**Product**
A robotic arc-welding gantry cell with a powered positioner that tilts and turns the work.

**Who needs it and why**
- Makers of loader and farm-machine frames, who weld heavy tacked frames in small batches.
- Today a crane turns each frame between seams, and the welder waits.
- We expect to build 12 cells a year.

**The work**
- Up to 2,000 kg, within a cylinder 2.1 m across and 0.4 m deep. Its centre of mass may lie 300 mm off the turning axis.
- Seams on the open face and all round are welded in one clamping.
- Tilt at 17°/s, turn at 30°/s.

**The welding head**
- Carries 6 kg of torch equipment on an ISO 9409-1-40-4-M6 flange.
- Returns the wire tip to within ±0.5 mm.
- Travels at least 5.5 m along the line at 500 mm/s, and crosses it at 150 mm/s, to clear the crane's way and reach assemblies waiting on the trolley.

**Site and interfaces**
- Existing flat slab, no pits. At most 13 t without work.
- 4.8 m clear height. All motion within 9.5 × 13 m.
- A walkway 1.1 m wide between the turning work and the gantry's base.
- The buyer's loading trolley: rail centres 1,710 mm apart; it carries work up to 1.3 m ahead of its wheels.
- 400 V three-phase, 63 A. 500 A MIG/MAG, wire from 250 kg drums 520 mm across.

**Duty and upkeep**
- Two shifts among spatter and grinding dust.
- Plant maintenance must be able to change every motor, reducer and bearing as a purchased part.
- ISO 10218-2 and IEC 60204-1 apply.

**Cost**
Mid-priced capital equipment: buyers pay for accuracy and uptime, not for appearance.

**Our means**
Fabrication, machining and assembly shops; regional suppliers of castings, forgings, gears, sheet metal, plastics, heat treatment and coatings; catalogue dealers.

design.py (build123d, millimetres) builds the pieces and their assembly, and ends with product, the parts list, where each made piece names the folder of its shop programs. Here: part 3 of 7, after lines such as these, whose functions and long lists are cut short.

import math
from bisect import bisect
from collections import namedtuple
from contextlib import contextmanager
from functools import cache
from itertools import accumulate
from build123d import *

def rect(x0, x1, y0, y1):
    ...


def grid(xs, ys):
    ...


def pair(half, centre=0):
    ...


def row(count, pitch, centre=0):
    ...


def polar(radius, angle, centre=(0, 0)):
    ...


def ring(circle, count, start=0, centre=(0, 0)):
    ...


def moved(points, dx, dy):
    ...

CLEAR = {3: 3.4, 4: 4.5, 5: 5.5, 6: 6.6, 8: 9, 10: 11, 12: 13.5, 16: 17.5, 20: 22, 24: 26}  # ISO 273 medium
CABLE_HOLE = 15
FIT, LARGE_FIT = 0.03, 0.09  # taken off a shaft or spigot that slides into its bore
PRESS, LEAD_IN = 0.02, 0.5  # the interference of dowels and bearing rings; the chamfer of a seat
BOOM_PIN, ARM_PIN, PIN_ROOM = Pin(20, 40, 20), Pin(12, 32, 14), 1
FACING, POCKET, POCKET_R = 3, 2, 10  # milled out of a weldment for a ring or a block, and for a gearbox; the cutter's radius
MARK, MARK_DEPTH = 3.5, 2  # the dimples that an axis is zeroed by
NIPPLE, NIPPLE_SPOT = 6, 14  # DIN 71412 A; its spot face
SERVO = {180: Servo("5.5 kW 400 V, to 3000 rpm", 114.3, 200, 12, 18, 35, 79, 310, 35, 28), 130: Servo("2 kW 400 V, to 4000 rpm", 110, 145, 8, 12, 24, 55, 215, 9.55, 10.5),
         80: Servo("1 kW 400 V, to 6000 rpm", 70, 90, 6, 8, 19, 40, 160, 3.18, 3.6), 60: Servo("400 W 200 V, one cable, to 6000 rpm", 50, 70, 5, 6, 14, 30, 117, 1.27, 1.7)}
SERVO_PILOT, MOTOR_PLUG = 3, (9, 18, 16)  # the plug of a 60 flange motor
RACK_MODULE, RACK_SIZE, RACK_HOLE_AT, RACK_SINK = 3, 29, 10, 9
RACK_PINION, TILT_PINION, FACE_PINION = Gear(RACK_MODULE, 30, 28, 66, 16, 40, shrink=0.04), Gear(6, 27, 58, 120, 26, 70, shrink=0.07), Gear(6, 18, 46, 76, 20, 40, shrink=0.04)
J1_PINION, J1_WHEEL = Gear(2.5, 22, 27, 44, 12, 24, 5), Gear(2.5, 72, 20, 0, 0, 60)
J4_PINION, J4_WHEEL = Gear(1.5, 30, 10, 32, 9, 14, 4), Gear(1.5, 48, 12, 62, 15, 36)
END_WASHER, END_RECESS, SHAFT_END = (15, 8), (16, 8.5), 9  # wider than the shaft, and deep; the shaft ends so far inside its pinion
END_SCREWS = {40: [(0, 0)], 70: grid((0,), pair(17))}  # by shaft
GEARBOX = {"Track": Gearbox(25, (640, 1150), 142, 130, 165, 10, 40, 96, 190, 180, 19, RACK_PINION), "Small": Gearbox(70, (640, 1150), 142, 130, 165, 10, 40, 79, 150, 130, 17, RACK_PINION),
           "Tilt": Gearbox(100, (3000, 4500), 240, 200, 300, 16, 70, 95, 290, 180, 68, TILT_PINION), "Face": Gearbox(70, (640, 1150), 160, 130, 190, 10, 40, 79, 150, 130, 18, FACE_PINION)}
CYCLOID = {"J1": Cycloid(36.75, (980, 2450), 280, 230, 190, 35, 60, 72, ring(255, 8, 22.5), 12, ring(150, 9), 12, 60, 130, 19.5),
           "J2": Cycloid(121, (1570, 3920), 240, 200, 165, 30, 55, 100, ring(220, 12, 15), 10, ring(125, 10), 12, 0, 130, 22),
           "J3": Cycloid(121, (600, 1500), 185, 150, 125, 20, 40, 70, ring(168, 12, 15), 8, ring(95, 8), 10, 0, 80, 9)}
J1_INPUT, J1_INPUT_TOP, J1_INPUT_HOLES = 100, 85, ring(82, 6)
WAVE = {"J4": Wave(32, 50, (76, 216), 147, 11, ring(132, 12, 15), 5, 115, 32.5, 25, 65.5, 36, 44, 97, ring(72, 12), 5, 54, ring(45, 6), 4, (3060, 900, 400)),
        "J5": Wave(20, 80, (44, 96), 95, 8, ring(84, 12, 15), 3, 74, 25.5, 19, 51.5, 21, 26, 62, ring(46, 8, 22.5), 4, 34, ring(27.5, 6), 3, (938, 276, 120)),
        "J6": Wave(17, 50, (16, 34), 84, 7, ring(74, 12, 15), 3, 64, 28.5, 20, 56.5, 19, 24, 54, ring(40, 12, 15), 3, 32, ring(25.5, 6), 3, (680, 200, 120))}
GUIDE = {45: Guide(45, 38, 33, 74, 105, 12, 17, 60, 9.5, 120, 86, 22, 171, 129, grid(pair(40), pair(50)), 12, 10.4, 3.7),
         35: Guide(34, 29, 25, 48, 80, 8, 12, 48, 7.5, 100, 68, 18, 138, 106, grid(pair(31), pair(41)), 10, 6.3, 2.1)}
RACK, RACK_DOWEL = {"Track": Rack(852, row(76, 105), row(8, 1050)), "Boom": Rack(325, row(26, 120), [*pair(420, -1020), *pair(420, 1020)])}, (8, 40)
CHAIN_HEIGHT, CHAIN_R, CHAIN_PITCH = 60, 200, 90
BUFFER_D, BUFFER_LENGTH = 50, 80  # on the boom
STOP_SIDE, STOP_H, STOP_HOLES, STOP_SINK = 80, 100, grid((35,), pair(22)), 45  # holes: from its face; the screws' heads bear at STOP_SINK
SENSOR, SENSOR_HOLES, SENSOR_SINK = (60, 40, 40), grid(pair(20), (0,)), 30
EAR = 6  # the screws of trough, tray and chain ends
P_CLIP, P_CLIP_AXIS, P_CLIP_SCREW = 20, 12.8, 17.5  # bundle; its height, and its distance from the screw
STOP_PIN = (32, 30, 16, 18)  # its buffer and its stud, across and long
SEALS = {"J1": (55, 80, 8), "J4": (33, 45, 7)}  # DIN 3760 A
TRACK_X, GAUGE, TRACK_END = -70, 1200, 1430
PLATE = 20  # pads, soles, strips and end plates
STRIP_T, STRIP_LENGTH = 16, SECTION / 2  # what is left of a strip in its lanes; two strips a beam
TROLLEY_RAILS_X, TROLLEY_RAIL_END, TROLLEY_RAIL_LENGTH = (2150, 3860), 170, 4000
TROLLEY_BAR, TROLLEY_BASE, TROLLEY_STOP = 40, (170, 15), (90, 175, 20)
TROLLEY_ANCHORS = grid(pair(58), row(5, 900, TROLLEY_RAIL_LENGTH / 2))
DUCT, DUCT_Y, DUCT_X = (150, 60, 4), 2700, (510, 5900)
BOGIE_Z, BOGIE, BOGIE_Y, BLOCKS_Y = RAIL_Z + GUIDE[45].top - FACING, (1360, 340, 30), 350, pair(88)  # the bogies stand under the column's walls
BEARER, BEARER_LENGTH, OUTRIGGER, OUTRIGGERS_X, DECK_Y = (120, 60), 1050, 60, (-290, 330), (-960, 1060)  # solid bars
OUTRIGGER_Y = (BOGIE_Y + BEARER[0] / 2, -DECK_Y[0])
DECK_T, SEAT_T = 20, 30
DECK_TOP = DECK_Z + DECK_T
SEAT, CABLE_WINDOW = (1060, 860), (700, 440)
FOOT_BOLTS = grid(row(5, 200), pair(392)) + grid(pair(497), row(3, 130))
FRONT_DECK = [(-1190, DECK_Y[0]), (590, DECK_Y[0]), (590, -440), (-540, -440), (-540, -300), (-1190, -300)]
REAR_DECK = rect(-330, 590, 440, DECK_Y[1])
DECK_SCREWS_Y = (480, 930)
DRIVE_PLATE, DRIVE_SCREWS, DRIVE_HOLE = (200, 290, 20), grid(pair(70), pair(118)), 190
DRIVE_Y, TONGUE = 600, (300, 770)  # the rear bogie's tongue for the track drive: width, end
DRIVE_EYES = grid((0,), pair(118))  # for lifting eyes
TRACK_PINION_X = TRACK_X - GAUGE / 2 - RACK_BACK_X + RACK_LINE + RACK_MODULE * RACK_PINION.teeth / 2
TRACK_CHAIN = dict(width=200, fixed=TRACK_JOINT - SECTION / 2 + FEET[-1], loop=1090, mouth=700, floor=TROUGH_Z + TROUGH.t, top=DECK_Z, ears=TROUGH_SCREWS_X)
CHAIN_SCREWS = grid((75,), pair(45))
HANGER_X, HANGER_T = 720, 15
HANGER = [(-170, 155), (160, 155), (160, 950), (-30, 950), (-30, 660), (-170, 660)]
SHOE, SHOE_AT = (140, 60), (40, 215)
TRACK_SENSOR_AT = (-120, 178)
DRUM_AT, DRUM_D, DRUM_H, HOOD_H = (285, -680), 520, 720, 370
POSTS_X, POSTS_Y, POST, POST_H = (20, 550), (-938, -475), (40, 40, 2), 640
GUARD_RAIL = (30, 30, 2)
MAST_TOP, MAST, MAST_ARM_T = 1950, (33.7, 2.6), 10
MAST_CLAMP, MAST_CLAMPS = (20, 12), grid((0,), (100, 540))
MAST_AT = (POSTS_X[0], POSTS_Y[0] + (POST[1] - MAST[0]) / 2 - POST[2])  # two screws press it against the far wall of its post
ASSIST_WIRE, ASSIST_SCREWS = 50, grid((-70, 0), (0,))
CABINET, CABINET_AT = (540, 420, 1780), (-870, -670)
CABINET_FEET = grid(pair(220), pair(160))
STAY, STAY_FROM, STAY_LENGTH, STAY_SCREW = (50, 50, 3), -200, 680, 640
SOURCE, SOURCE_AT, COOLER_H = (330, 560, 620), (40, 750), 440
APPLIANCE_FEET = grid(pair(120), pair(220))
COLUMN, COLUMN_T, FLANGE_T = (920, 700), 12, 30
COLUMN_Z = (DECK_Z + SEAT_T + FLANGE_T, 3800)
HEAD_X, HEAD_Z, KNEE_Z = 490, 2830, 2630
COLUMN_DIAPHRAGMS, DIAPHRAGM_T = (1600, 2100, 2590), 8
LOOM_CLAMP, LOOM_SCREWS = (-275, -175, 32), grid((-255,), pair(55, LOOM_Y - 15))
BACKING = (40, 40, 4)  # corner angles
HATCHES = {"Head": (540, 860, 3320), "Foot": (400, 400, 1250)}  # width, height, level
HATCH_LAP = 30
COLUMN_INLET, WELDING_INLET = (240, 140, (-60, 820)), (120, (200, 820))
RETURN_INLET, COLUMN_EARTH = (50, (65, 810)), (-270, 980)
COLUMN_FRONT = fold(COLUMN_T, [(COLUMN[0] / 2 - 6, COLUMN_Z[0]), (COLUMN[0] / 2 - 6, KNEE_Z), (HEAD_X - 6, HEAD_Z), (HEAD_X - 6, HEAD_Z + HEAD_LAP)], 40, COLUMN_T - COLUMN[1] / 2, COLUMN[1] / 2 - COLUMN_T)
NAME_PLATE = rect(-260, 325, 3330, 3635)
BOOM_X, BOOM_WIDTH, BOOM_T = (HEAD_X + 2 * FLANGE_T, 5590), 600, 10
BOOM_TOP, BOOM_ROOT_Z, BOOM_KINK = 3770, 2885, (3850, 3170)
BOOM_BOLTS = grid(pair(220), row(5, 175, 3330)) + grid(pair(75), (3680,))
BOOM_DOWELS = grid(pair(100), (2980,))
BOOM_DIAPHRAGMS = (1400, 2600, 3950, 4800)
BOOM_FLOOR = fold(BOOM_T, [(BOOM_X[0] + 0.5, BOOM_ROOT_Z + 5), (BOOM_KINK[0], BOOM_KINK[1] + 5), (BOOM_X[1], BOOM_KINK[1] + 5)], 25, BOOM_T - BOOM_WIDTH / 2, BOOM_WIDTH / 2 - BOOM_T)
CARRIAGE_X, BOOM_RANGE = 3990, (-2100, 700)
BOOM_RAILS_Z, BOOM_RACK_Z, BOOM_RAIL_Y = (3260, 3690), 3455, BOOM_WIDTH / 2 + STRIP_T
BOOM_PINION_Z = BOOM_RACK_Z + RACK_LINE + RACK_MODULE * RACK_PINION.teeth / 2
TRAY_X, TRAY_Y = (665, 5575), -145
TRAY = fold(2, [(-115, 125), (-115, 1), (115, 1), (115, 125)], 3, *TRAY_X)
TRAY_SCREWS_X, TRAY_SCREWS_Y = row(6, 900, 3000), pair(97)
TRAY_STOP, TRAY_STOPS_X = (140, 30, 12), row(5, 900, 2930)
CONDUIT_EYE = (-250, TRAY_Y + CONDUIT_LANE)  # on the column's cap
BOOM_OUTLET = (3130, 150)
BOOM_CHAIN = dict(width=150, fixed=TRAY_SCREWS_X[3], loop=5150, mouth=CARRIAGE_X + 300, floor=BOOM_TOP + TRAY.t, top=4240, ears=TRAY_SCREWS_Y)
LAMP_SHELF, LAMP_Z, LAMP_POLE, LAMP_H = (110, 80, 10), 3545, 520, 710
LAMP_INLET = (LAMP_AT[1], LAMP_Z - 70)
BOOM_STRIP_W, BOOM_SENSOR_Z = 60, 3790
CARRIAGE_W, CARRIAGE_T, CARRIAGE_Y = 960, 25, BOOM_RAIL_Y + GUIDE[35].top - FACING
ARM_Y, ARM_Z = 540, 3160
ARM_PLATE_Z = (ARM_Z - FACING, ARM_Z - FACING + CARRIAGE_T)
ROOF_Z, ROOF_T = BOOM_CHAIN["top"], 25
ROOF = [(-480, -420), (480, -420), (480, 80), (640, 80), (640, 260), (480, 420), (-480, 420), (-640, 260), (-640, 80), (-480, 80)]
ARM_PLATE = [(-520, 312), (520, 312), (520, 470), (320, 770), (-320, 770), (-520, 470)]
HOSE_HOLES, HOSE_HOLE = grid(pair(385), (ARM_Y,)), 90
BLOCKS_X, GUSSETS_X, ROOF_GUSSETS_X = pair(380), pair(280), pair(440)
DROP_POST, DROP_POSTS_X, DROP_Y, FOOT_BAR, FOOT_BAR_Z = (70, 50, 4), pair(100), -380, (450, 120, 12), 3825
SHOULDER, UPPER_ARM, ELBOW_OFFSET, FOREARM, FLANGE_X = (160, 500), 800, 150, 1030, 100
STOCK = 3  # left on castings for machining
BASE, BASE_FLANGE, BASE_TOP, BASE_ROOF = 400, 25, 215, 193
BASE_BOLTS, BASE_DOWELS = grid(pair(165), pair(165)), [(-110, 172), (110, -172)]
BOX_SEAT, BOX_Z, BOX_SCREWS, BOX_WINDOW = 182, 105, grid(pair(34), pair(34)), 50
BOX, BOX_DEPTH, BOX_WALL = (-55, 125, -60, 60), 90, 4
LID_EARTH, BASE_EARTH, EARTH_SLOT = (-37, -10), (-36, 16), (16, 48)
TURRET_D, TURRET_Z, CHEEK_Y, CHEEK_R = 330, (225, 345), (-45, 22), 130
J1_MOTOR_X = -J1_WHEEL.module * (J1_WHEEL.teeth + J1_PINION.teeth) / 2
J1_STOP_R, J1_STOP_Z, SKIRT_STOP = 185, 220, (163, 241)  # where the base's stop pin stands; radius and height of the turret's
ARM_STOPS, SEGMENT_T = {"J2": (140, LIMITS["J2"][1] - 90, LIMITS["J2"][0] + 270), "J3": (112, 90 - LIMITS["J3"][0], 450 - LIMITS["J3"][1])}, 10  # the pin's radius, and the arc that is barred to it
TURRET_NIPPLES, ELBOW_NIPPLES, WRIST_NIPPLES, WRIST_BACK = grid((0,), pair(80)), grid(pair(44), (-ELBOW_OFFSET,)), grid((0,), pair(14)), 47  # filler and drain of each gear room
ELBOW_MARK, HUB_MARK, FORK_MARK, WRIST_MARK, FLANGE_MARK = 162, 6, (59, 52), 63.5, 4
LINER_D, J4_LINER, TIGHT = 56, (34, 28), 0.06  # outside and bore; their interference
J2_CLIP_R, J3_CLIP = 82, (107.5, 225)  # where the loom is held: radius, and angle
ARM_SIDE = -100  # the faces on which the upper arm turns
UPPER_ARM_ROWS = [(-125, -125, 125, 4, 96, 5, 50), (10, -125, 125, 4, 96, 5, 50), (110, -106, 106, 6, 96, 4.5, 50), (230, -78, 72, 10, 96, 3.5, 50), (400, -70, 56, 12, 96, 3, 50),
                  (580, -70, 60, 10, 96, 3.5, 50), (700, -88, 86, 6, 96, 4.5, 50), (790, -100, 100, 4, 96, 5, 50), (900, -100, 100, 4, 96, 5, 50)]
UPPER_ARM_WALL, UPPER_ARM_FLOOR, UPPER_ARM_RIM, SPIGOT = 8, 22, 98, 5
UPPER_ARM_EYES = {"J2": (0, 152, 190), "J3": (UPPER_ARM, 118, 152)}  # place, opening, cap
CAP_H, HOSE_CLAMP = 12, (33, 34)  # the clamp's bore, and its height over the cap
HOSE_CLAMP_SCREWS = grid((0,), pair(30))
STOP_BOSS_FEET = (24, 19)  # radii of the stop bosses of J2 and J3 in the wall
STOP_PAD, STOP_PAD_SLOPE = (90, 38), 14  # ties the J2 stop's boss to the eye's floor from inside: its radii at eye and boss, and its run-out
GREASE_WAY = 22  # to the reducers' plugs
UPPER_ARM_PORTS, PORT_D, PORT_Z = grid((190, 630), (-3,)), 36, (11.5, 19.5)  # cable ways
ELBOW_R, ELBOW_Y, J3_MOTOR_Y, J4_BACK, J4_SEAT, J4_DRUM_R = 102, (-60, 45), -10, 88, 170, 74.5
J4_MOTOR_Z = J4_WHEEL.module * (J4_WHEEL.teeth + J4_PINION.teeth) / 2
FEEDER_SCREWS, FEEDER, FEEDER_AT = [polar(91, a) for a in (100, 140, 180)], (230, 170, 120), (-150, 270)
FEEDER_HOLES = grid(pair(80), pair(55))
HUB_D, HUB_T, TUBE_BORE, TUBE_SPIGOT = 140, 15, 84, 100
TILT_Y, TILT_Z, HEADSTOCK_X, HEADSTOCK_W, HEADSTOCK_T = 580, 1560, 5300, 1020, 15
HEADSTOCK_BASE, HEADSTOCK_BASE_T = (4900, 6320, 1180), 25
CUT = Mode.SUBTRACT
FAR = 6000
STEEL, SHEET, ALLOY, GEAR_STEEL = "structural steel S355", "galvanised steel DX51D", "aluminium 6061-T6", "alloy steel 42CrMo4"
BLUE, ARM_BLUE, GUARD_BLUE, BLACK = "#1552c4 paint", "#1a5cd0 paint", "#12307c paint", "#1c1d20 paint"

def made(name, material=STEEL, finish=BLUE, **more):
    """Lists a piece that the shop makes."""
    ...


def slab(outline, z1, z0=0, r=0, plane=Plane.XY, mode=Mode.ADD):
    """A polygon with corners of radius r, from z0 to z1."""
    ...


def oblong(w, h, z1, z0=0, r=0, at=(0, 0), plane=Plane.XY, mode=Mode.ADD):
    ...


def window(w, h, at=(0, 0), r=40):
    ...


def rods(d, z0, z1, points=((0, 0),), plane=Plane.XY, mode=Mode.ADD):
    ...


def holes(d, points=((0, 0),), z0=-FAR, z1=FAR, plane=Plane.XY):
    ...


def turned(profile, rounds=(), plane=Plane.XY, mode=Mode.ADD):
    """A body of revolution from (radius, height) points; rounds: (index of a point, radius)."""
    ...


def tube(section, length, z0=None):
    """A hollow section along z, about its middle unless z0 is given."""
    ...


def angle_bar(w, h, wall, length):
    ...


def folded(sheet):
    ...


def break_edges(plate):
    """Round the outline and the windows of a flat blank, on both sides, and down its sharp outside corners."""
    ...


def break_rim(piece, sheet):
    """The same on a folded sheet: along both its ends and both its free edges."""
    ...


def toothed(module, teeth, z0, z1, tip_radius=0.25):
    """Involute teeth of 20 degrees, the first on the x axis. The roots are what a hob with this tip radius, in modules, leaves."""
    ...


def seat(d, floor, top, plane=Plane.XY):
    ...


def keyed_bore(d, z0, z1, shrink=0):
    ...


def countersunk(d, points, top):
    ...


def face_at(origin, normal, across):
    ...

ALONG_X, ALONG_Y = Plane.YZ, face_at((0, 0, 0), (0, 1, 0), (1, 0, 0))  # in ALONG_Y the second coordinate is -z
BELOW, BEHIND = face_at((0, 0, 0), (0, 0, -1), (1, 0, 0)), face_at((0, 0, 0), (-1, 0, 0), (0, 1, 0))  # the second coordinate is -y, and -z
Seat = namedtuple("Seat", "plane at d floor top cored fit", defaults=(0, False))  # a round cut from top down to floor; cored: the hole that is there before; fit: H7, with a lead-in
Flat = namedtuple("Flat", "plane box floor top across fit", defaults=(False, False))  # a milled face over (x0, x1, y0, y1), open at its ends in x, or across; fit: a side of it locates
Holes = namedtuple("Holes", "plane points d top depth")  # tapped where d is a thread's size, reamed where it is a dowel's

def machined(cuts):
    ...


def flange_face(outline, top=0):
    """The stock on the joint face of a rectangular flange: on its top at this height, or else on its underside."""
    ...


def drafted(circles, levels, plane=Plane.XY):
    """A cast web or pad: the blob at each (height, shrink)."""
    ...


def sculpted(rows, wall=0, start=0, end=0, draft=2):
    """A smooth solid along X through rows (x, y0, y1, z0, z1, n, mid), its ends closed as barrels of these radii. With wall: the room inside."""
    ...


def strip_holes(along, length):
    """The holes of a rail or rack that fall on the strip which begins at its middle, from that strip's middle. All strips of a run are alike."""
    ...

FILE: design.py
@made("Trolley rail base", finish="#8d8a80 paint")
def make_trolley_rail_base():
    with BuildPart() as base:
        slab(rect(*pair(TROLLEY_BASE[0] / 2), -40, TROLLEY_RAIL_LENGTH), TROLLEY_BASE[1])
        break_edges(base)
        holes(CLEAR[12], TROLLEY_ANCHORS)
    return base.part


@made("Trolley rail", finish="dark grey steel")
def make_trolley_rail():
    with BuildPart() as rail:
        oblong(TROLLEY_BAR, TROLLEY_BAR, TROLLEY_RAIL_LENGTH)
    return rail.part


@made("Trolley stop", finish="#5d6a74 paint")
def make_trolley_stop():
    w, h, t = TROLLEY_STOP
    with BuildPart() as stop:
        slab([(-w / 2, 0), (w / 2, 0), (w / 2, h - 20), (w / 2 - 20, h), (20 - w / 2, h), (-w / 2, h - 20)], t)
        break_edges(stop)
    return stop.part


DUCTS = {"Long": (DUCT_X[1] - DUCT_X[0], 45, -45), "Track": (DUCT_Y - TRACK_END - 200, 0, -45), "Headstock": (DUCT_Y - TILT_Y - HEADSTOCK_BASE[2] / 2 - 80, 45, 0)}  # length, mitres


def mitred(length, start, end, half):
    """Trims a bar along z to its two mitres."""
    lean = [half * math.tan(math.radians(a)) for a in (start, end)]
    slab([(-half, -lean[0]), (half, lean[0]), (half, length + lean[1]), (-half, length - lean[1])], FAR, -FAR, plane=Plane.XZ, mode=Mode.INTERSECT)


def duct(kind):
    w, h, wall = DUCT
    slab([(-w / 2, 0), (w / 2, 0), (w / 2, h), (w / 2 - wall, h), (w / 2 - wall, wall), (wall - w / 2, wall), (wall - w / 2, h), (-w / 2, h)], DUCTS[kind][0] + w, -w)
    mitred(*DUCTS[kind], w)


@made("Long duct")
def make_long_duct():
    with BuildPart() as channel:
        duct("Long")
    return channel.part


@made("Track duct")
def make_track_duct():
    with BuildPart() as channel:
        duct("Track")
    return channel.part


@made("Headstock duct")
def make_headstock_duct():
    with BuildPart() as channel:
        duct("Headstock")
    return channel.part


# ================================================================ saddle and deck
BOGIE_DRIVE = (TRACK_PINION_X - TRACK_X, DRIVE_Y - BOGIE_Y)
BOGIE_BLOCK_HOLES = [(x + v, y + u) for x, y in grid(pair(GAUGE / 2), BLOCKS_Y) for u, v in GUIDE[45].holes]
BOGIE_LANES = [Flat(BELOW, (x - GUIDE[45].wide / 2 - gap, x + GUIDE[45].wide / 2 + 2, *pair(BOGIE[1] / 2)), -FACING, 0, True, not gap) for x, gap in zip(pair(GAUGE / 2), (0, 2))]  # the rack's side has the shoulder
BOGIE_HOLDING = grid(pair(480), pair(120))  # M8, for the mill
COVERED_BLOCK_HOLES = [(x + TRACK_X, side * (y + BOGIE_Y)) for x, y in BOGIE_BLOCK_HOLES for side in (-1, 1) if abs(x + TRACK_X) < SEAT[0] / 2 and y + BOGIE_Y < SEAT[1] / 2]  # a key reaches them through seat and foot
SEAT_OUTLINE = rect(*pair(SEAT[0] / 2), *pair(SEAT[1] / 2))
SEAT_FACE, FOOT_FACE = flange_face(SEAT_OUTLINE, SEAT_T), flange_face(SEAT_OUTLINE)


def bogie():
    oblong(*BOGIE, r=10)
    machined(BOGIE_LANES)
    holes(CLEAR[12], BOGIE_BLOCK_HOLES)
    holes(8, BOGIE_HOLDING)


@made("Front bogie")
def make_front_bogie():
    with BuildPart() as plate:
        bogie()
    return plate.part


@made("Rear bogie")
def make_rear_bogie():
    with BuildPart() as plate:
        slab(rect(*pair(TONGUE[0] / 2, BOGIE_DRIVE[0]), BOGIE[1] / 2 - 20, TONGUE[1] - BOGIE_Y), BOGIE[2], r=10)
        bogie()
        holes(DRIVE_HOLE, [BOGIE_DRIVE])
        holes(12, moved(DRIVE_SCREWS, *BOGIE_DRIVE))
    return plate.part


@made("Bearer")
def make_bearer():
    with BuildPart() as bearer:
        oblong(*BEARER, BEARER_LENGTH / 2, -BEARER_LENGTH / 2)
    return bearer.part


@made("Outrigger")
def make_outrigger():
    with BuildPart() as bar:
        oblong(OUTRIGGER, OUTRIGGER, OUTRIGGER_Y[1], OUTRIGGER_Y[0])
        holes(12, grid((0,), [-y for y in DECK_SCREWS_Y]), OUTRIGGER / 2 - 25, OUTRIGGER / 2, ALONG_Y)
    return bar.part


@made("Column seat")
def make_column_seat():
    with BuildPart() as seat:
        slab(SEAT_OUTLINE, SEAT_T, r=10)
        window(*CABLE_WINDOW)
        break_edges(seat)
        holes(24, FOOT_BOLTS)
        holes(22, COVERED_BLOCK_HOLES)
    return seat.part


def deck_screws(front):
    return grid(OUTRIGGERS_X, [-y if front else y for y in DECK_SCREWS_Y])


@made("Front deck")
def make_front_deck():
    with BuildPart() as deck:
        slab(FRONT_DECK, DECK_T, r=15)
        break_edges(deck)
        countersunk(12, deck_screws(True), DECK_T)
        holes(CLEAR[12], moved(CABINET_FEET, *CABINET_AT))
    return deck.part


@made("Rear deck")
def make_rear_deck():
    with BuildPart() as deck:
        slab(REAR_DECK, DECK_T, r=15)
        break_edges(deck)
        countersunk(12, deck_screws(False), DECK_T)
        holes(CLEAR[8], moved(APPLIANCE_FEET, *SOURCE_AT))
        holes(8, [(y, x + TRACK_CHAIN["mouth"]) for x, y in CHAIN_SCREWS])
    return deck.part


@made("Deck gusset")
def make_deck_gusset():
    with BuildPart() as gusset:
        slab([(0, 0), (420, 0), (420, 240), (0, 25)], 10)
        break_edges(gusset)
    return gusset.part


@made("Hanger shelf")
def make_hanger_shelf():
    with BuildPart() as shelf:
        slab(rect(SEAT[0] / 2, HANGER_X, HANGER[0][0], HANGER[1][0]), HANGER_T)
    return shelf.part


@made("Shoe hanger")
def make_shoe_hanger():
    with BuildPart() as hanger:
        slab(HANGER, HANGER_T, r=10)
        window(70, 190, RETURN_INLET[1], 30)
        break_edges(hanger)
        holes(CLEAR[8], moved(grid(pair(50), (0,)), *SHOE_AT))
        holes(5, moved(SENSOR_HOLES, *TRACK_SENSOR_AT))
        holes(CABLE_HOLE, [TRACK_SENSOR_AT])
        holes(30, [SHOE_AT])
    return hanger.part


@made("Hanger rib")
def make_hanger_rib():
    with BuildPart() as rib:
        slab([(0, 0), (30, 0), (60, 40), (60, 380), (0, 380)], HANGER_T)
        break_edges(rib)
    return rib.part


@made("Guard post")
def make_guard_post():
    with BuildPart() as post:
        tube(POST, POST_H, 0)
    return post.part


@made("Mast post")
def make_mast_post():
    with BuildPart() as post:
        tube(POST, POST_H, 0)
        holes(CLEAR[8], MAST_CLAMPS, 0, FAR, Plane.XZ)
    return post.part


@made("Clamp boss")
def make_clamp_boss():
    with BuildPart() as boss:
        rods(MAST_CLAMP[0], 0, MAST_CLAMP[1])
        holes(8)
    return boss.part


@made("Front guard rail")
def make_front_guard_rail():
    with BuildPart() as rail:
        tube(GUARD_RAIL, POSTS_X[1] - POSTS_X[0] - POST[0])
    return rail.part


@made("Side guard rail")
def make_side_guard_rail():
    with BuildPart() as rail:
        tube(GUARD_RAIL, POSTS_Y[1] - POSTS_Y[0] - POST[1])
    return rail.part


@made("Mast", finish="zinc steel")
def make_mast():
    with BuildPart() as mast:
        turned(rect(MAST[0] / 2 - MAST[1], MAST[0] / 2, 0, MAST_TOP - DECK_TOP))
    return mast.part


@made("Mast arm", finish="zinc steel")
def make_mast_arm():
    x, y = MAST_AT[0] - DRUM_AT[0], MAST_AT[1] - DRUM_AT[1]
    with BuildPart() as arm:
        slab([(x - 25, y - 25), (x + 25, y - 25), (50, -55), (50, 55), (-150, 55), (x - 25, y + 25)], MAST_ARM_T, r=10)
        break_edges(arm)
        holes(CABLE_HOLE, [(x, y)])  # drains the zinc bath
        holes(CLEAR[12])
        holes(CLEAR[6], moved(ASSIST_SCREWS, -ASSIST_WIRE, 0))
    return arm.part


DRIVE_SEAT = Seat(Plane.XY, (0, 0), GEARBOX["Track"].pilot, 0, DRIVE_PLATE[2], fit=True)


@made("Drive plate", finish="blackened steel")
def make_drive_plate():
    g = GEARBOX["Track"]
    with BuildPart() as plate:
        oblong(*DRIVE_PLATE, r=10)
        machined([DRIVE_SEAT])
        holes(CLEAR[g.screw], ring(g.circle, 4, 45))
        holes(14.5, DRIVE_SCREWS)  # the play sets the mesh
        holes(8, DRIVE_EYES)
    return plate.part


# ================================================================ gears
def pinion(g):
    """With a set screw, or shrunk on, with a recess for its end washer."""
    top = g.width + g.hub_length
    toothed(g.module, g.teeth, 0, g.width)
    rods(g.hub, g.width, top)
    keyed_bore(g.bore, 0, top, g.shrink)
    seat(g.bore - g.shrink, 0, top)
    if g.shrink:
        holes(g.bore + END_RECESS[0], z0=0, z1=END_RECESS[1])
    else:
        holes(g.set_screw, [(0, g.width + g.hub_length / 2)], 0, g.hub, ALONG_X)


def end_washer(shaft):
    rods(shaft + END_WASHER[0], 0, END_WASHER[1])
    countersunk(12, END_SCREWS[shaft], END_WASHER[1])


@made("Small end washer", finish="blackened steel")
def make_small_end_washer():
    with BuildPart() as washer:
        end_washer(RACK_PINION.bore)
    return washer.part


@made("Large end washer", finish="blackened steel")
def make_large_end_washer():
    with BuildPart() as washer:
        end_washer(TILT_PINION.bore)
    return washer.part


@made("Rack pinion", GEAR_STEEL, "bright steel")
def make_rack_pinion():
    with BuildPart() as gear:
        pinion(RACK_PINION)
    return gear.part


@made("Tilt pinion", GEAR_STEEL, "bright steel")
def make_tilt_pinion():
    with BuildPart() as gear:
        pinion(TILT_PINION)
    return gear.part


@made("Face pinion", GEAR_STEEL, "bright steel")
def make_face_pinion():
    with BuildPart() as gear:
        pinion(FACE_PINION)
    return gear.part


@made("J1 pinion", GEAR_STEEL, "bright steel")
def make_j1_pinion():
    with BuildPart() as gear:
        pinion(J1_PINION)
    return gear.part


@made("J4 pinion", GEAR_STEEL, "bright steel")
def make_j4_pinion():
    with BuildPart() as gear:
        pinion(J4_PINION)
    return gear.part


@made("J1 wheel", GEAR_STEEL, "bright steel")
def make_j1_wheel():
    g = J1_WHEEL
    with BuildPart() as gear:
        toothed(g.module, g.teeth, 0, g.width)
        holes(g.bore)
        seat(J1_INPUT, -3, 0, BELOW)
        holes(CLEAR[5], J1_INPUT_HOLES)
    return gear.part


@made("J4 wheel", GEAR_STEEL, "bright steel")
def make_j4_wheel():
    g, top = J4_WHEEL, J4_WHEEL.width + J4_WHEEL.hub_length
    with BuildPart() as gear:
        toothed(g.module, g.teeth, 0, g.width)
        rods(g.hub, g.width, top)
        holes(g.bore)
        seat(WAVE["J4"].input, top - 2, top)
        holes(CLEAR[4], WAVE["J4"].in_holes)
    return gear.part


# ================================================================ column; plates are drawn in the machine's own heights
COLUMN_INSIDE = (COLUMN[0] - 2 * COLUMN_T, COLUMN[1] - 2 * COLUMN_T)
CAP_Z = COLUMN_Z[1] - COLUMN_T

HEAD_FLANGE = rect(*pair(COLUMN[1] / 2), HEAD_Z, COLUMN_Z[1])
HEAD_FACE = flange_face(HEAD_FLANGE, FLANGE_T)


def hatch_screws(kind, at=(0, 0)):
    w, h, _ = HATCHES[kind]
    return moved(grid(pair(w / 2 + HATCH_LAP / 2 + 2), row(3 if h > w else 2, (h - 60) / (2 if h > w else 1))), *at)


@made("Column foot")
def make_column_foot():
    with BuildPart() as foot:
        slab(SEAT_OUTLINE, FLANGE_T, r=10)
        window(*CABLE_WINDOW)
        break_edges(foot)
        holes(CLEAR[24], FOOT_BOLTS)
        holes(22, COVERED_BLOCK_HOLES)
    return foot.part


@made("Column side")
def make_column_side():
    x = COLUMN[0] / 2
    with BuildPart() as side:
        slab([(-x, COLUMN_Z[0]), (x, COLUMN_Z[0]), (x, KNEE_Z), (HEAD_X, HEAD_Z), (HEAD_X, CAP_Z), (-x, CAP_Z)], COLUMN_T)
        break_edges(side)
    return side.part


@made("Column front")
def make_column_front():
    with BuildPart() as wall:
        folded(COLUMN_FRONT)
        holes(RETURN_INLET[0], [(RETURN_INLET[1][1], -RETURN_INLET[1][0])], plane=ALONG_X)
    return wall.part


@made("Column back")
def make_column_back():
    with BuildPart() as wall:
        slab(rect(*pair(COLUMN_INSIDE[1] / 2), COLUMN_Z[0], CAP_Z), COLUMN_T)
        for kind, (w, h, z) in HATCHES.items():
            window(w, h, (0, z))
            holes(8, hatch_screws(kind, (0, z)))
        window(*COLUMN_INLET)
        holes(WELDING_INLET[0], [WELDING_INLET[1]])
        holes(8, [COLUMN_EARTH])
    return wall.part


def diaphragm(w, h, t, corner, opening):
    x, y = w / 2, h / 2
    slab([(-x + corner, -y), (x - corner, -y), (x, corner - y), (x, y - corner), (x - corner, y), (corner - x, y), (-x, y - corner), (-x, corner - y)], t)
    window(*opening)


@made("Column diaphragm")
def make_column_diaphragm():
    with BuildPart() as plate:
        diaphragm(*COLUMN_INSIDE, DIAPHRAGM_T, 55, (460, 400))
        holes(8, LOOM_SCREWS)
    return plate.part


@made("Column backing")
def make_column_backing():
    with BuildPart() as bar:
        angle_bar(*BACKING, KNEE_Z - 20 - COLUMN_Z[0])
    return bar.part


@made("Column cap")
def make_column_cap():
    with BuildPart() as cap:
        slab(rect(-COLUMN[0] / 2, HEAD_X, *pair(COLUMN[1] / 2)), COLUMN_T)
        break_edges(cap)
        holes(6, moved(HOSE_CLAMP_SCREWS, *CONDUIT_EYE))
    return cap.part


@made("Head flange")
def make_head_flange():
    with BuildPart() as flange:
        slab(HEAD_FLANGE, FLANGE_T)
        window(300, 480, (0, 3330))
        break_edges(flange)
        holes(CLEAR[24], BOOM_BOLTS)
        holes(BOOM_PIN.d + FIT, BOOM_DOWELS, FLANGE_T - BOOM_PIN.head - PIN_ROOM)
    return flange.part


def hatch(cover, kind):
    w, h, _ = HATCHES[kind]
    oblong(w + 2 * HATCH_LAP + 10, h + 2 * HATCH_LAP, 3, r=20)
    break_edges(cover)
    holes(CLEAR[8], hatch_screws(kind))


@made("Large hatch", "steel DC01")
def make_large_hatch():
    with BuildPart() as cover:
        hatch(cover, "Head")
    return cover.part


@made("Small hatch", "steel DC01")
def make_small_hatch():
    with BuildPart() as cover:
        hatch(cover, "Foot")
    return cover.part


@made("Name plate", "aluminium 5052-H32", "aluminium")
def make_name_plate():
    with BuildPart() as sign:
        slab(NAME_PLATE, 2, r=6)
        break_edges(sign)
    return sign.part


@made("Column strip", finish="#aeb4ba paint")
def make_column_strip():
    with BuildPart() as strip:
        oblong(10, 50, 305, -305)
    return strip.part


@made("Cabinet stay")
def make_cabinet_stay():
    with BuildPart() as stay:
        tube(STAY, STAY_LENGTH + 100, -50)
        mitred(STAY_LENGTH, -45, 0, STAY[0])
        holes(CLEAR[12], [(0, STAY_SCREW)], plane=Plane.XZ)
        holes(22, [(0, -STAY_SCREW)], 0, FAR, ALONG_Y)  # lets the screw's head through
    return stay.part


# ================================================================ boom
BOOM_INSIDE = BOOM_WIDTH - 2 * BOOM_T
BOOM_FLANGE = rect(*pair(BOOM_WIDTH / 2 + 25), BOOM_ROOT_Z - 25, BOOM_TOP + 25)
BOOM_FACE = flange_face(BOOM_FLANGE)
BOOM_STOP_X = (BOOM_RANGE[1] - BOOM_RANGE[0] + CARRIAGE_W) / 2 + BUFFER_LENGTH  # from the middle of the travel
LAMP_SCREWS = grid(pair(28), (0,))
BOOM_STRIPS = {"Rail": GUIDE[35].count * GUIDE[35].pitch / 2, "Rack": BOOM_STOP_X + STOP_SIDE}  # two of each length make a run
BOOM_LANES = {"Rail": [Flat(Plane.XY, (*pair(BOOM_STRIPS["Rail"] / 2), -GUIDE[35].width / 2, BOOM_STRIP_W / 2 + 2), STRIP_T, PLATE, fit=True)],  # rail and rack stand on the shoulder
              "Rack": [Flat(Plane.XY, (*pair(BOOM_STRIPS["Rack"] / 2), -RACK_HOLE_AT, STOP_SIDE / 2 + 2), STRIP_T, PLATE, fit=True),
                       *(Flat(Plane.XY, (*pair(STOP_SIDE / 2 + 2, x), -STOP_SIDE / 2, 2 - RACK_HOLE_AT), STRIP_T, PLATE, True) for x in pair((BOOM_STRIPS["Rack"] - STOP_SIDE) / 2))]}


def boom_depth(x):
    """The clear height inside the boom at x, less a gap for fitting up."""
    share = min((x + BOOM_T - BOOM_X[0]) / (BOOM_KINK[0] - BOOM_X[0]), 1)
    return math.floor(BOOM_TOP - 2 * BOOM_T - BOOM_ROOT_Z - share * (BOOM_KINK[1] - BOOM_ROOT_Z)) - 0.5


@made("Boom web")
def make_boom_web():
    with BuildPart() as web:
        slab([(BOOM_X[0], BOOM_ROOT_Z), BOOM_KINK, (BOOM_X[1], BOOM_KINK[1]), (BOOM_X[1], BOOM_TOP), (BOOM_X[0], BOOM_TOP)], BOOM_T)
        break_edges(web)
    return web.part


@made("Boom lid")
def make_boom_lid():
    with BuildPart() as lid:
        slab(rect(*BOOM_X, *pair(BOOM_INSIDE / 2)), BOOM_T)
        holes(EAR, moved(grid(TRAY_SCREWS_X, TRAY_SCREWS_Y), 0, TRAY_Y))
        holes(BOOM_OUTLET[1], [(BOOM_OUTLET[0], TRAY_Y)])
    return lid.part


@made("Boom floor")
def make_boom_floor():
    with BuildPart() as floor:
        folded(BOOM_FLOOR)
    return floor.part


def boom_diaphragm(x):
    diaphragm(BOOM_INSIDE, boom_depth(x), BOOM_T, 55, (BOOM_INSIDE - 200, boom_depth(x) - 200))


@made("Root diaphragm")
def make_root_diaphragm():
    with BuildPart() as plate:
        boom_diaphragm(BOOM_DIAPHRAGMS[0])
    return plate.part


@made("Middle diaphragm")
def make_middle_diaphragm():
    with BuildPart() as plate:
        boom_diaphragm(BOOM_DIAPHRAGMS[1])
    return plate.part


@made("Outer diaphragm")
def make_outer_diaphragm():
    with BuildPart() as plate:
        boom_diaphragm(BOOM_DIAPHRAGMS[2])
    return plate.part


@made("Boom backing")
def make_boom_backing():
    with BuildPart() as bar:
        angle_bar(*BACKING, BOOM_X[1] - BOOM_X[0] - 40)
    return bar.part


@made("Boom flange")
def make_boom_flange():
    with BuildPart() as flange:
        slab(BOOM_FLANGE, FLANGE_T)
        window(300, 480, (0, 3330))
        break_edges(flange)
        holes(24, BOOM_BOLTS)
        holes(BOOM_PIN.d - 2 * PRESS, BOOM_DOWELS, 0, BOOM_PIN.length - BOOM_PIN.head + PIN_ROOM)
    return flange.part


@made("Boom tip")
def make_boom_tip():
    with BuildPart() as tip:
        slab(rect(*pair(BOOM_WIDTH / 2), BOOM_KINK[1], BOOM_TOP), BOOM_T)
        break_edges(tip)
        holes(CABLE_HOLE, [LAMP_INLET])
    return tip.part


@made("Lamp shelf")
def make_lamp_shelf():
    with BuildPart() as shelf:
        oblong(*LAMP_SHELF)
        holes(5, LAMP_SCREWS)
        holes(CABLE_HOLE)
    return shelf.part


@made("Tray stop")
def make_tray_stop():
    with BuildPart() as stop:
        oblong(*TRAY_STOP)
    return stop.part


@made("Boom rail strip")
def make_boom_rail_strip():
    length = BOOM_STRIPS["Rail"]
    with BuildPart() as strip:
        oblong(length, BOOM_STRIP_W, PLATE)
        break_edges(strip)
        machined(BOOM_LANES["Rail"])
        holes(8, grid(strip_holes(row(GUIDE[35].count, GUIDE[35].pitch), length), (0,)))
    return strip.part


@made("Boom rack strip")
def make_boom_rack_strip():
    length = BOOM_STRIPS["Rack"]
    with BuildPart() as strip:
        oblong(length, STOP_SIDE, PLATE)
        break_edges(strip)
        machined(BOOM_LANES["Rack"])
        holes(8, grid(sorted({side * u for side in (-1, 1) for u in strip_holes(RACK["Boom"].screws, length)}), (0,)))
        holes(RACK_DOWEL[0] - PRESS, grid(strip_holes(RACK["Boom"].dowels, length), (0,)))
        holes(12, [(side * (BOOM_STOP_X + x - length / 2), y) for side in (-1, 1) for x, y in STOP_HOLES])
    return strip.part


@made("Chain tray", SHEET, "zinc steel")
def make_chain_tray():
    with BuildPart() as tray:
        folded(TRAY)
        break_rim(tray, TRAY)
        holes(CLEAR[EAR], grid(TRAY_SCREWS_Y, [-x for x in TRAY_SCREWS_X]), plane=ALONG_Y)
        holes(BOOM_OUTLET[1], [(0, -BOOM_OUTLET[0])], plane=ALONG_Y)
    return tray.part


# ================================================================ boom carriage; x from its middle
ROOF_CHAIN_SCREWS = moved(CHAIN_SCREWS, BOOM_CHAIN["mouth"] - CARRIAGE_X, TRAY_Y)
CARRIAGE_BLOCK_HOLES = [(x + u, z + v) for x, z in grid(BLOCKS_X, BOOM_RAILS_Z) for u, v in GUIDE[35].holes]
CARRIAGE_LANES = [Flat(Plane.XY, (*pair(CARRIAGE_W / 2), z - GUIDE[35].wide / 2 - 2, z + GUIDE[35].wide / 2 + gap), CARRIAGE_T - FACING, CARRIAGE_T, fit=not gap) for z, gap in zip(BOOM_RAILS_Z, (2, 0))]  # the upper one has the shoulder
ARM_LANE = Flat(BELOW, (*pair(BASE / 2 + 15), -ARM_PLATE[3][1], -ARM_PLATE[0][1]), -FACING, 0, True)
CARRIAGE_HOLDING, ARM_PLATE_HOLDING = grid(pair(400), (3400, 3850)), grid(pair(245), pair(140, ARM_Y))  # M8, for the mill
CHAIN_NOTCH = (*pair(BOOM_CHAIN["width"] / 2 + 6, CARRIAGE_Y - TRAY_Y), -CHAIN_HEIGHT - 14, 0)  # in the roof's gussets


@made("Carriage back")
def make_carriage_back():
    with BuildPart() as back:
        slab(rect(*pair(CARRIAGE_W / 2), ARM_PLATE_Z[1], ROOF_Z), CARRIAGE_T)
        window(700, 330, (0, 3980), 60)
        break_edges(back)
        machined(CARRIAGE_LANES)
        holes(8, CARRIAGE_HOLDING)
        holes(CLEAR[10], CARRIAGE_BLOCK_HOLES)
        holes(DRIVE_HOLE, [(0, BOOM_PINION_Z)])
        holes(12, [(y, BOOM_PINION_Z + x) for x, y in DRIVE_SCREWS])
        holes(5, moved(SENSOR_HOLES, 0, BOOM_SENSOR_Z), CARRIAGE_T - 15, CARRIAGE_T)
    return back.part


@made("Arm plate", finish="#16306e paint")
def make_arm_plate():
    with BuildPart() as plate:
        slab(ARM_PLATE, CARRIAGE_T, r=15)
        break_edges(plate)
        machined([ARM_LANE])
        holes(8, ARM_PLATE_HOLDING)
        holes(HOSE_HOLE, HOSE_HOLES)
        holes(16, moved(BASE_BOLTS, 0, ARM_Y))
        holes(ARM_PIN.d + FIT, [(y, ARM_Y + x) for x, y in BASE_DOWELS], 0, FACING + ARM_PIN.head + PIN_ROOM)
    return plate.part


@made("Carriage gusset")
def make_carriage_gusset():
    with BuildPart() as gusset:
        slab([(0, 0), (350, 0), (350, 30), (30, 420), (0, 420)], 15)
        break_edges(gusset)
    return gusset.part


@made("Carriage roof")
def make_carriage_roof():
    with BuildPart() as roof:
        slab(ROOF, ROOF_T, r=10)
        break_edges(roof)
        holes(8, ROOF_CHAIN_SCREWS)
    return roof.part


@made("Roof gusset")
def make_roof_gusset():
    with BuildPart() as gusset:
        slab([(0, 0), (0, -300), (30, -300), (440, -140), (590, -120), (760, -25), (760, 0)], 15)
        slab(rect(*CHAIN_NOTCH), 15, mode=CUT)
        break_edges(gusset)
    return gusset.part


@made("Drop post", finish="#2f6fe0 paint")
def make_drop_post():
    with BuildPart() as post:
        tube(DROP_POST, ROOF_Z - FOOT_BAR_Z - FOOT_BAR[2], 0)
    return post.part


@made("Foot bar")
def make_foot_bar():
    with BuildPart() as bar:
        oblong(*FOOT_BAR, r=10)
        break_edges(bar)
    return bar.part


# ================================================================ arm castings: the raw shape, its cores, and what is machined
def ridge(low, high, plane):
    """Gives the two ends of a lying drum their draft: they lean in from the parting at y = 0."""
    reach = 400
    lean = reach * math.tan(math.radians(1.2))
    slab([(0, low), (reach, low + lean), (reach, high - lean), (0, high), (-reach, high - lean), (-reach, low + lean)], reach, -reach, plane=plane, mode=Mode.INTERSECT)


def motor_holes(size, at):
    return ring(SERVO[size].circle, 4, 45, at)


@cache
def base_casting():
    with BuildPart() as raw:
        for z, side in ((-STOCK, BASE + 2), (BASE_FLANGE, BASE)):
            with BuildSketch(Plane.XY.offset(z)):
                RectangleRounded(side, side, 25)
        loft()
        turned([(0, 20), (195, 20), (194, 26), (175, 27), (160, 208), (118, BASE_TOP + 7), (0, BASE_TOP + 7)], [(3, 8), (4, 25)])
        for z, half in ((20, 48), (152, 45)):  # pad for the connector box
            with BuildSketch(Plane.XY.offset(z)):
                with Locations((0, -140)):
                    RectangleRounded(2 * half, 2 * half - 1, 6)
        loft()
        add(drafted([(0, 160, 24), (0, J1_STOP_R, 23)], [(-STOCK, 0), (J1_STOP_Z + STOCK, 5)]))  # rib for the stop pin
    return raw.part


@cache
def base_core():
    with BuildPart() as core:
        turned([(0, -50), (160, -50), (163.5, -STOCK), (149, 178), (120, BASE_ROOF - STOCK), (0, BASE_ROOF - STOCK)], [(3, 20)])
    return core.part


J1_SEAL_Z = BASE_TOP - SEALS["J1"][2] - 1
BASE_CUTS = [Flat(BELOW, (*pair(BASE / 2 + 5), *pair(BASE / 2 + 12)), 0, STOCK), Seat(BELOW, (0, 0), 184, -BASE_ROOF, STOCK + 1 - BASE_ROOF),
             Holes(BELOW, [(x, -y) for x, y in BASE_DOWELS], ARM_PIN.d - PRESS, 0, ARM_PIN.length - ARM_PIN.head + PIN_ROOM),
             Seat(Plane.XY, (0, 0), 270, BASE_TOP + 4, BASE_TOP + 8), Seat(Plane.XY, (0, 0), CYCLOID["J1"].output, BASE_TOP, BASE_TOP + 4, fit=True), Seat(Plane.XY, (0, 0), 72, BASE_ROOF - STOCK - 1, BASE_TOP),
             Seat(Plane.XY, (0, 0), SEALS["J1"][1], J1_SEAL_Z, BASE_TOP, 72, True), Flat(Plane.XY, (-25, 25, 135, 210), J1_STOP_Z, J1_STOP_Z + STOCK + 1), Holes(Plane.XY, [(0, J1_STOP_R)], STOP_PIN[2], J1_STOP_Z, 26),
             Holes(Plane.XY, CYCLOID["J1"].out_holes, CLEAR[12], BASE_TOP, 24),
             Flat(Plane.XY, (-50, 50, -BOX_SEAT - 20, -BOX_SEAT), BOX_Z + BOX[2] - 1, 152)]


@made("Arm base", "cast iron", ARM_BLUE)
def make_arm_base():
    with BuildPart() as base:
        add(base_casting())
        add(base_core(), mode=CUT)
        machined(BASE_CUTS)
        holes(CLEAR[16], BASE_BOLTS)
        holes(BOX_WINDOW, [(0, BOX_Z)], 100, BOX_SEAT, Plane.XZ)
        holes(5, moved([*BOX_SCREWS, BASE_EARTH], 0, BOX_Z), BOX_SEAT - 14, BOX_SEAT, Plane.XZ)
    return base.part


J1_SEAT = BASE_TOP + CYCLOID["J1"].z1
J1_CHAMBER = (J1_SEAT + 15, TURRET_Z[1] - 20)


@cache
def turret_casting():
    low, high = TURRET_Z[0] - 2 * STOCK, TURRET_Z[1] + 2 * STOCK
    with BuildPart() as raw:
        turned(rect(0, TURRET_D / 2, low - 1, high + 1), [(2, 18)])
        turned([(0, 255), (40, 255), (90, 305), (90, high + 1), (0, high + 1)], [(2, 20), (3, 10)], face_at((J1_MOTOR_X, 0, 0), (0, 0, 1), (0, 1, 0)))
        ridge(low, high, ALONG_X)
        add(drafted([(*SHOULDER, CHEEK_R), (104, 340, 57)], [(-CHEEK_Y[1] - STOCK, 1), (0, 0), (STOCK - CHEEK_Y[0], 2)], Plane.XZ))
        add(drafted([(90, 335, 40), (104, 335, 39)], [(-105, 27), (0, -2), (105, 27)], Plane.XZ))  # buttress
        turned([(0, 1), (93, 1), (97, 60), (0, 60)], [(1, 6)], face_at((SHOULDER[0], 0, SHOULDER[1]), (0, -1, 0), (1, 0, 0)), CUT)
    return raw.part


@cache
def turret_core():
    with BuildPart() as core:
        turned([(0, 150), (138, 150), (138, J1_SEAT - STOCK), (111, J1_SEAT - STOCK), (111, J1_CHAMBER[0] - STOCK), (94, J1_CHAMBER[0] - STOCK), (94, J1_CHAMBER[1] - STOCK), (0, J1_CHAMBER[1] - STOCK)])
    return core.part


def in_line_drive(joint, at, face, motor_face, outside, cored):
    """The cuts for a cycloidal reducer on the -y side, with its motor in line on the +y side."""
    c, back, floor = CYCLOID[joint], (at[0], -at[1]), -ARM_SIDE - CYCLOID[joint].length - 2
    return [Seat(Plane.XZ, at, outside, -face, STOCK + 1 - face, cored), Seat(Plane.XZ, at, c.body, floor, -face, cored - 12, True), Seat(Plane.XZ, at, cored - 8, floor, floor + STOCK + 1),
            Holes(Plane.XZ, moved(c.case_holes, *at), c.case_screw, -face, 2.5 * c.case_screw),
            Seat(ALONG_Y, back, 1.7 * c.motor, motor_face, motor_face + STOCK + 1), Seat(ALONG_Y, back, SERVO[c.motor].pilot, motor_face - SERVO_PILOT - 1, motor_face, fit=True),
            Seat(Plane.XZ, at, 50, -motor_face - STOCK - 1, floor), Holes(ALONG_Y, motor_holes(c.motor, back), SERVO[c.motor].screw, motor_face, motor_face + floor + STOCK + 1)]


def grease_ways(plane, points, face, stock, wall):
    """Filler and drain of a gear room: a spot face and a tapped hole each."""
    return [*(Seat(plane, point, NIPPLE_SPOT, face, face + stock) for point in points), Holes(plane, points, NIPPLE, face, wall)]


LINER_SEAT = Seat(BELOW, (0, 0), LINER_D, -TURRET_Z[1] - 8, -J1_CHAMBER[1], fit=True)
TURRET_CUTS = [Seat(BELOW, (0, 0), TURRET_D + 10, -TURRET_Z[0], 7 - TURRET_Z[0], 270), Seat(BELOW, (0, 0), CYCLOID["J1"].flange + 4, -J1_SEAT, -TURRET_Z[0], 216),
               Seat(BELOW, (0, 0), CYCLOID["J1"].body, -J1_CHAMBER[0], -J1_SEAT, 182, True), Seat(BELOW, (0, 0), 196, -J1_CHAMBER[1], -J1_CHAMBER[0], 182),
               Seat(BELOW, (0, 0), 180, -J1_CHAMBER[1], STOCK + 1 - J1_CHAMBER[1]),
               Holes(BELOW, CYCLOID["J1"].case_holes, 12, -J1_SEAT, 28),
               Seat(Plane.XY, (J1_MOTOR_X, 0), 184, TURRET_Z[1], TURRET_Z[1] + 7), Seat(Plane.XY, (J1_MOTOR_X, 0), SERVO[130].pilot, TURRET_Z[1] - SERVO_PILOT - 1, TURRET_Z[1], fit=True),
               Seat(Plane.XY, (J1_MOTOR_X, 0), 70, TURRET_Z[1] - SERVO[130].reach - 3, TURRET_Z[1] - SERVO_PILOT - 1), Holes(Plane.XY, motor_holes(130, (J1_MOTOR_X, 0)), 8, TURRET_Z[1], 22),
               *in_line_drive("J2", SHOULDER, *CHEEK_Y, 2 * CHEEK_R + 4, 186), Holes(ALONG_Y, [(SHOULDER[0], -SHOULDER[1] - J2_CLIP_R - P_CLIP_SCREW)], 6, CHEEK_Y[1], 13),
               *grease_ways(Plane.XY, TURRET_NIPPLES, TURRET_Z[1], 7, TURRET_Z[1] - J1_CHAMBER[1]),
               Seat(Plane.XZ, (0, SKIRT_STOP[1]), STOP_PIN[0] + 4, SKIRT_STOP[0], TURRET_D / 2 + 1), Holes(Plane.XZ, [(0, SKIRT_STOP[1])], STOP_PIN[2], SKIRT_STOP[0], 22)]


@made("Turret", "cast iron", ARM_BLUE)
def make_turret():
    with BuildPart() as turret:
        add(turret_casting())
        add(turret_core(), mode=CUT)
        machined([*TURRET_CUTS, LINER_SEAT])
    return turret.part


def eye_plane(joint):
    return face_at((UPPER_ARM_EYES[joint][0], 0, 0), (0, 0, 1), (1, 0, 0))


def cap_screws(joint):
    _, opening, cap = UPPER_ARM_EYES[joint]
    return ring((opening + cap) / 2, 6)


UPPER_ARM_ENDS = (-UPPER_ARM_ROWS[0][0], UPPER_ARM_ROWS[-1][0] - UPPER_ARM)
STOP_BOSSES = [(ARM_STOPS["J2"][0], 0), (UPPER_ARM - ARM_STOPS["J3"][0], 0)]


@cache
def upper_arm_casting():
    with BuildPart() as raw:
        add(sculpted(UPPER_ARM_ROWS, 0, *UPPER_ARM_ENDS))
        for joint, (_, _, cap) in UPPER_ARM_EYES.items():
            r = CYCLOID[joint].output / 2
            turned([(0, -SPIGOT - STOCK), (r + 9, -SPIGOT - STOCK), (r + 18, 26), (0, 26)], plane=eye_plane(joint))
            turned([(0, 74), (cap / 2 + 8, 74), (cap / 2 + 1, UPPER_ARM_RIM + STOCK), (0, UPPER_ARM_RIM + STOCK)], plane=eye_plane(joint))
        for (x, y), foot in zip(STOP_BOSSES, STOP_BOSS_FEET):
            turned([(0, -SPIGOT - STOCK), (18, -SPIGOT - STOCK), (foot, 12), (0, 12)], plane=face_at((x, y, 0), (0, 0, 1), (1, 0, 0)))
    return raw.part


@cache
def upper_arm_core():
    with BuildPart() as core:
        add(sculpted(UPPER_ARM_ROWS, UPPER_ARM_WALL, *UPPER_ARM_ENDS))
        for joint, (_, opening, _) in UPPER_ARM_EYES.items():
            r = opening / 2
            turned([(0, 0), (r + 22, 0), (r + 3, UPPER_ARM_FLOOR + STOCK), (0, UPPER_ARM_FLOOR + STOCK)], plane=eye_plane(joint), mode=CUT)
            turned([(0, 60), (r - STOCK, 60), (r - STOCK - 3, 140), (0, 140)], plane=eye_plane(joint))
        add(drafted([(0, 0, STOP_PAD[0]), (*STOP_BOSSES[0], STOP_PAD[1])], [(UPPER_ARM_FLOOR - STOP_PAD_SLOPE, 0), (UPPER_ARM_FLOOR, STOP_PAD_SLOPE)]), mode=CUT)
    return core.part


UPPER_ARM_CUTS = [cut for joint, (x, opening, cap) in UPPER_ARM_EYES.items() for cut in (
    Seat(BELOW, (x, 0), CYCLOID[joint].output + 26, SPIGOT, SPIGOT + STOCK + 1), Seat(BELOW, (x, 0), CYCLOID[joint].output, 0, SPIGOT, fit=True),
    Seat(Plane.XY, (x, 0), cap + 10, UPPER_ARM_RIM, UPPER_ARM_RIM + STOCK + 1, opening - 12), Seat(Plane.XY, (x, 0), opening, 78, UPPER_ARM_RIM, opening - 12, True),
    Seat(Plane.XY, (x, 0), opening - 2, UPPER_ARM_FLOOR, UPPER_ARM_FLOOR + STOCK + 1))
] + [cut for x, y in UPPER_ARM_PORTS for cut in (Seat(BELOW, (x, -y), PORT_D + 10, -PORT_Z[0], -4), Seat(BELOW, (x, -y), PORT_D, -24, -PORT_Z[0]))
     ] + [Seat(BELOW, point, STOP_PIN[0] + 8, SPIGOT, SPIGOT + STOCK + 1) for point in STOP_BOSSES]


@made("Upper arm", "aluminium A356", ARM_BLUE)
def make_upper_arm():
    with BuildPart() as arm:
        add(upper_arm_casting())
        add(upper_arm_core(), mode=CUT)
        machined(UPPER_ARM_CUTS)
        for joint, (x, _, _) in UPPER_ARM_EYES.items():
            holes(CLEAR[CYCLOID[joint].out_screw], moved(CYCLOID[joint].out_holes, x, 0), 0, UPPER_ARM_FLOOR + STOCK + 1)
            holes(5, moved(cap_screws(joint), x, 0), UPPER_ARM_RIM - 22, UPPER_ARM_RIM)
            holes(GREASE_WAY, [(x, 0)])
        holes(STOP_PIN[2], STOP_BOSSES, -SPIGOT, UPPER_ARM_FLOOR)
    return arm.part


def segment_holes(joint):
    """The screws of the reducer's case that lie in the barred arc."""
    _, start, end = ARM_STOPS[joint]
    return [(x, y) for x, y in CYCLOID[joint].case_holes if (math.degrees(math.atan2(y, x)) - start) % 360 < end - start]


def stop_segment(joint):
    """It lies on the reducer's flange, and the upper arm's pin meets its two ends."""
    c, (reach, start, end) = CYCLOID[joint], ARM_STOPS[joint]
    with BuildSketch() as sketch:
        Circle(reach + 6)
        with Locations(Rot(0, 0, start), Rot(0, 0, end)):
            Rectangle(2 * reach, STOP_PIN[0], align=(Align.MIN, Align.CENTER), mode=CUT)
        Circle(c.flange / 2)
        Circle(c.body / 2 + 0.5, mode=CUT)
        Polygon((0, 0), *(polar(2 * reach, a) for a in (start, (start + end) / 2, end)), align=None, mode=Mode.INTERSECT)
    extrude(sketch.sketch, amount=SEGMENT_T, dir=(0, 0, 1))
    holes(CLEAR[c.case_screw], segment_holes(joint))


@made("J2 stop segment", finish="blackened steel")
def make_j2_stop_segment():
    with BuildPart() as segment:
        stop_segment("J2")
    return segment.part


@made("J3 stop segment", finish="blackened steel")
def make_j3_stop_segment():
    with BuildPart() as segment:
        stop_segment("J3")
    return segment.part


def eye_cap(joint):
    _, opening, cap = UPPER_ARM_EYES[joint]
    r = opening / 2
    turned([(0, -3), (r - 1, -3), (r - 0.1, -2), (r - 0.1, 0), (cap / 2, 0), (cap / 2, 3), (cap / 2 - 1, 4), (r, 4), (r - 22, CAP_H), (0, CAP_H)])
    holes(6, HOSE_CLAMP_SCREWS)
    holes(CLEAR[5], cap_screws(joint))


@made("Shoulder cap", ALLOY, ARM_BLUE)
def make_shoulder_cap():
    with BuildPart() as cap:
        eye_cap("J2")
    return cap.part


@made("Elbow cap", ALLOY, ARM_BLUE)
def make_elbow_cap():
    with BuildPart() as cap:
        eye_cap("J3")
    return cap.part


J4_AXIS = face_at((0, 0, ELBOW_OFFSET), (1, 0, 0), (0, 1, 0))
J3_CLIP_SCREW = polar(J3_CLIP[0] - P_CLIP_SCREW, J3_CLIP[1])
J4_MOTOR_AT, J4_CHAMBER = (0, -ELBOW_OFFSET - J4_MOTOR_Z), J4_BACK + 12


@cache
def elbow_casting():
    back, front = J4_BACK - STOCK - 1, J4_SEAT + STOCK + 1
    with BuildPart() as raw:
        turned([(0, back - 1), (62, back - 1), (J4_DRUM_R, 125), (J4_DRUM_R, front + 1), (0, front + 1)], [(1, 8), (2, 40)], J4_AXIS)
        turned([(0, back - 1), (45, back - 1), (45, 118), (16, 160), (0, 160)], [(2, 25)], face_at((0, 0, ELBOW_OFFSET + J4_MOTOR_Z), (1, 0, 0), (0, 1, 0)))
        ridge(back, front, face_at((0, 0, 0), (0, 0, -1), (0, 1, 0)))
        turned([(0, ELBOW_Y[0] - STOCK), (ELBOW_R - 3, ELBOW_Y[0] - STOCK), (ELBOW_R, 0), (ELBOW_R - 2, ELBOW_Y[1] + STOCK), (0, ELBOW_Y[1] + STOCK)], plane=ALONG_Y)
        add(drafted([(12, 8, ELBOW_R - 18), (134, 96, 34)], [(-40, 12), (-26, 2), (0, 0), (32, 2), (50, 12)], Plane.XZ))  # neck
        turned([(0, 31), (69, 31), (72, 70), (0, 70)], [(1, 5)], Plane.XZ, CUT)
    return raw.part


@cache
def motor_room_core():
    floor = J3_MOTOR_Y + STOCK
    with BuildPart() as core:
        add(drafted([(0, 0, 78), (104, 64, 17)], [(-floor, 7), (-floor - 4, 3), (-52, 0), (-95, 3)], Plane.XZ))
    return core.part


@cache
def elbow_core():
    with BuildPart() as core:
        turned(rect(0, WAVE["J4"].body / 2 - STOCK, J4_CHAMBER + STOCK, 240), plane=J4_AXIS)
    return core.part


ELBOW_CUTS = [*in_line_drive("J3", (0, 0), ELBOW_Y[0], J3_MOTOR_Y, 2 * ELBOW_R + 4, 138),
              Seat(ALONG_Y, (0, 0), 2 * ELBOW_R + 4, ELBOW_Y[1], ELBOW_Y[1] + 6, 144), Holes(ALONG_Y, [(x, -z) for x, z in FEEDER_SCREWS], 8, ELBOW_Y[1], 22),
              Holes(ALONG_Y, [(J3_CLIP_SCREW[0], -J3_CLIP_SCREW[1])], 6, ELBOW_Y[1], 13),
              Seat(ALONG_X, (0, ELBOW_OFFSET), 162, J4_SEAT, J4_SEAT + 5, 104), Seat(ALONG_X, (0, ELBOW_OFFSET), WAVE["J4"].body, J4_CHAMBER, J4_SEAT, fit=True),
              Holes(ALONG_X, moved(WAVE["J4"].case_holes, 0, ELBOW_OFFSET), 5, J4_SEAT, 15),
              Seat(BEHIND, J4_MOTOR_AT, 96, -J4_BACK, 5 - J4_BACK), Seat(BEHIND, J4_MOTOR_AT, SERVO[60].pilot, -122, -J4_BACK, fit=True),
              Seat(BEHIND, (0, -ELBOW_OFFSET), J4_LINER[0] + 10, -J4_BACK, 5 - J4_BACK), Seat(ALONG_X, (0, ELBOW_OFFSET), J4_LINER[0], J4_BACK - 1, J4_CHAMBER, fit=True),
              Holes(BEHIND, motor_holes(60, J4_MOTOR_AT), 5, -J4_BACK, 15), *grease_ways(BEHIND, ELBOW_NIPPLES, -J4_BACK, 5, J4_CHAMBER - J4_BACK),
              Holes(Plane.XZ, [(ELBOW_MARK, ELBOW_OFFSET)], MARK, J4_DRUM_R, MARK_DEPTH)]


@made("Elbow", "aluminium A356", ARM_BLUE)
def make_elbow():
    with BuildPart() as elbow:
        add(elbow_casting())
        add(elbow_core(), mode=CUT)
        add(motor_room_core(), mode=CUT)
        machined(ELBOW_CUTS)
    return elbow.part

@made("Feeder bracket", "aluminium 5052-H32", BLACK)
def make_feeder_bracket():
    with BuildPart() as bracket:
        slab([(-107, -17), (-75, -17), (-55, 45), (0, 75), (0, 110), (-45, 200), (-45, 345), (-255, 345), (-255, 195)], 8, r=8)
        break_edges(bracket)
        holes(CLEAR[8], FEEDER_SCREWS)
        holes(CLEAR[6], moved(FEEDER_HOLES, *FEEDER_AT))
    return bracket.part


J4_SEAL_Z = HUB_T - 4 - SEALS["J4"][2]
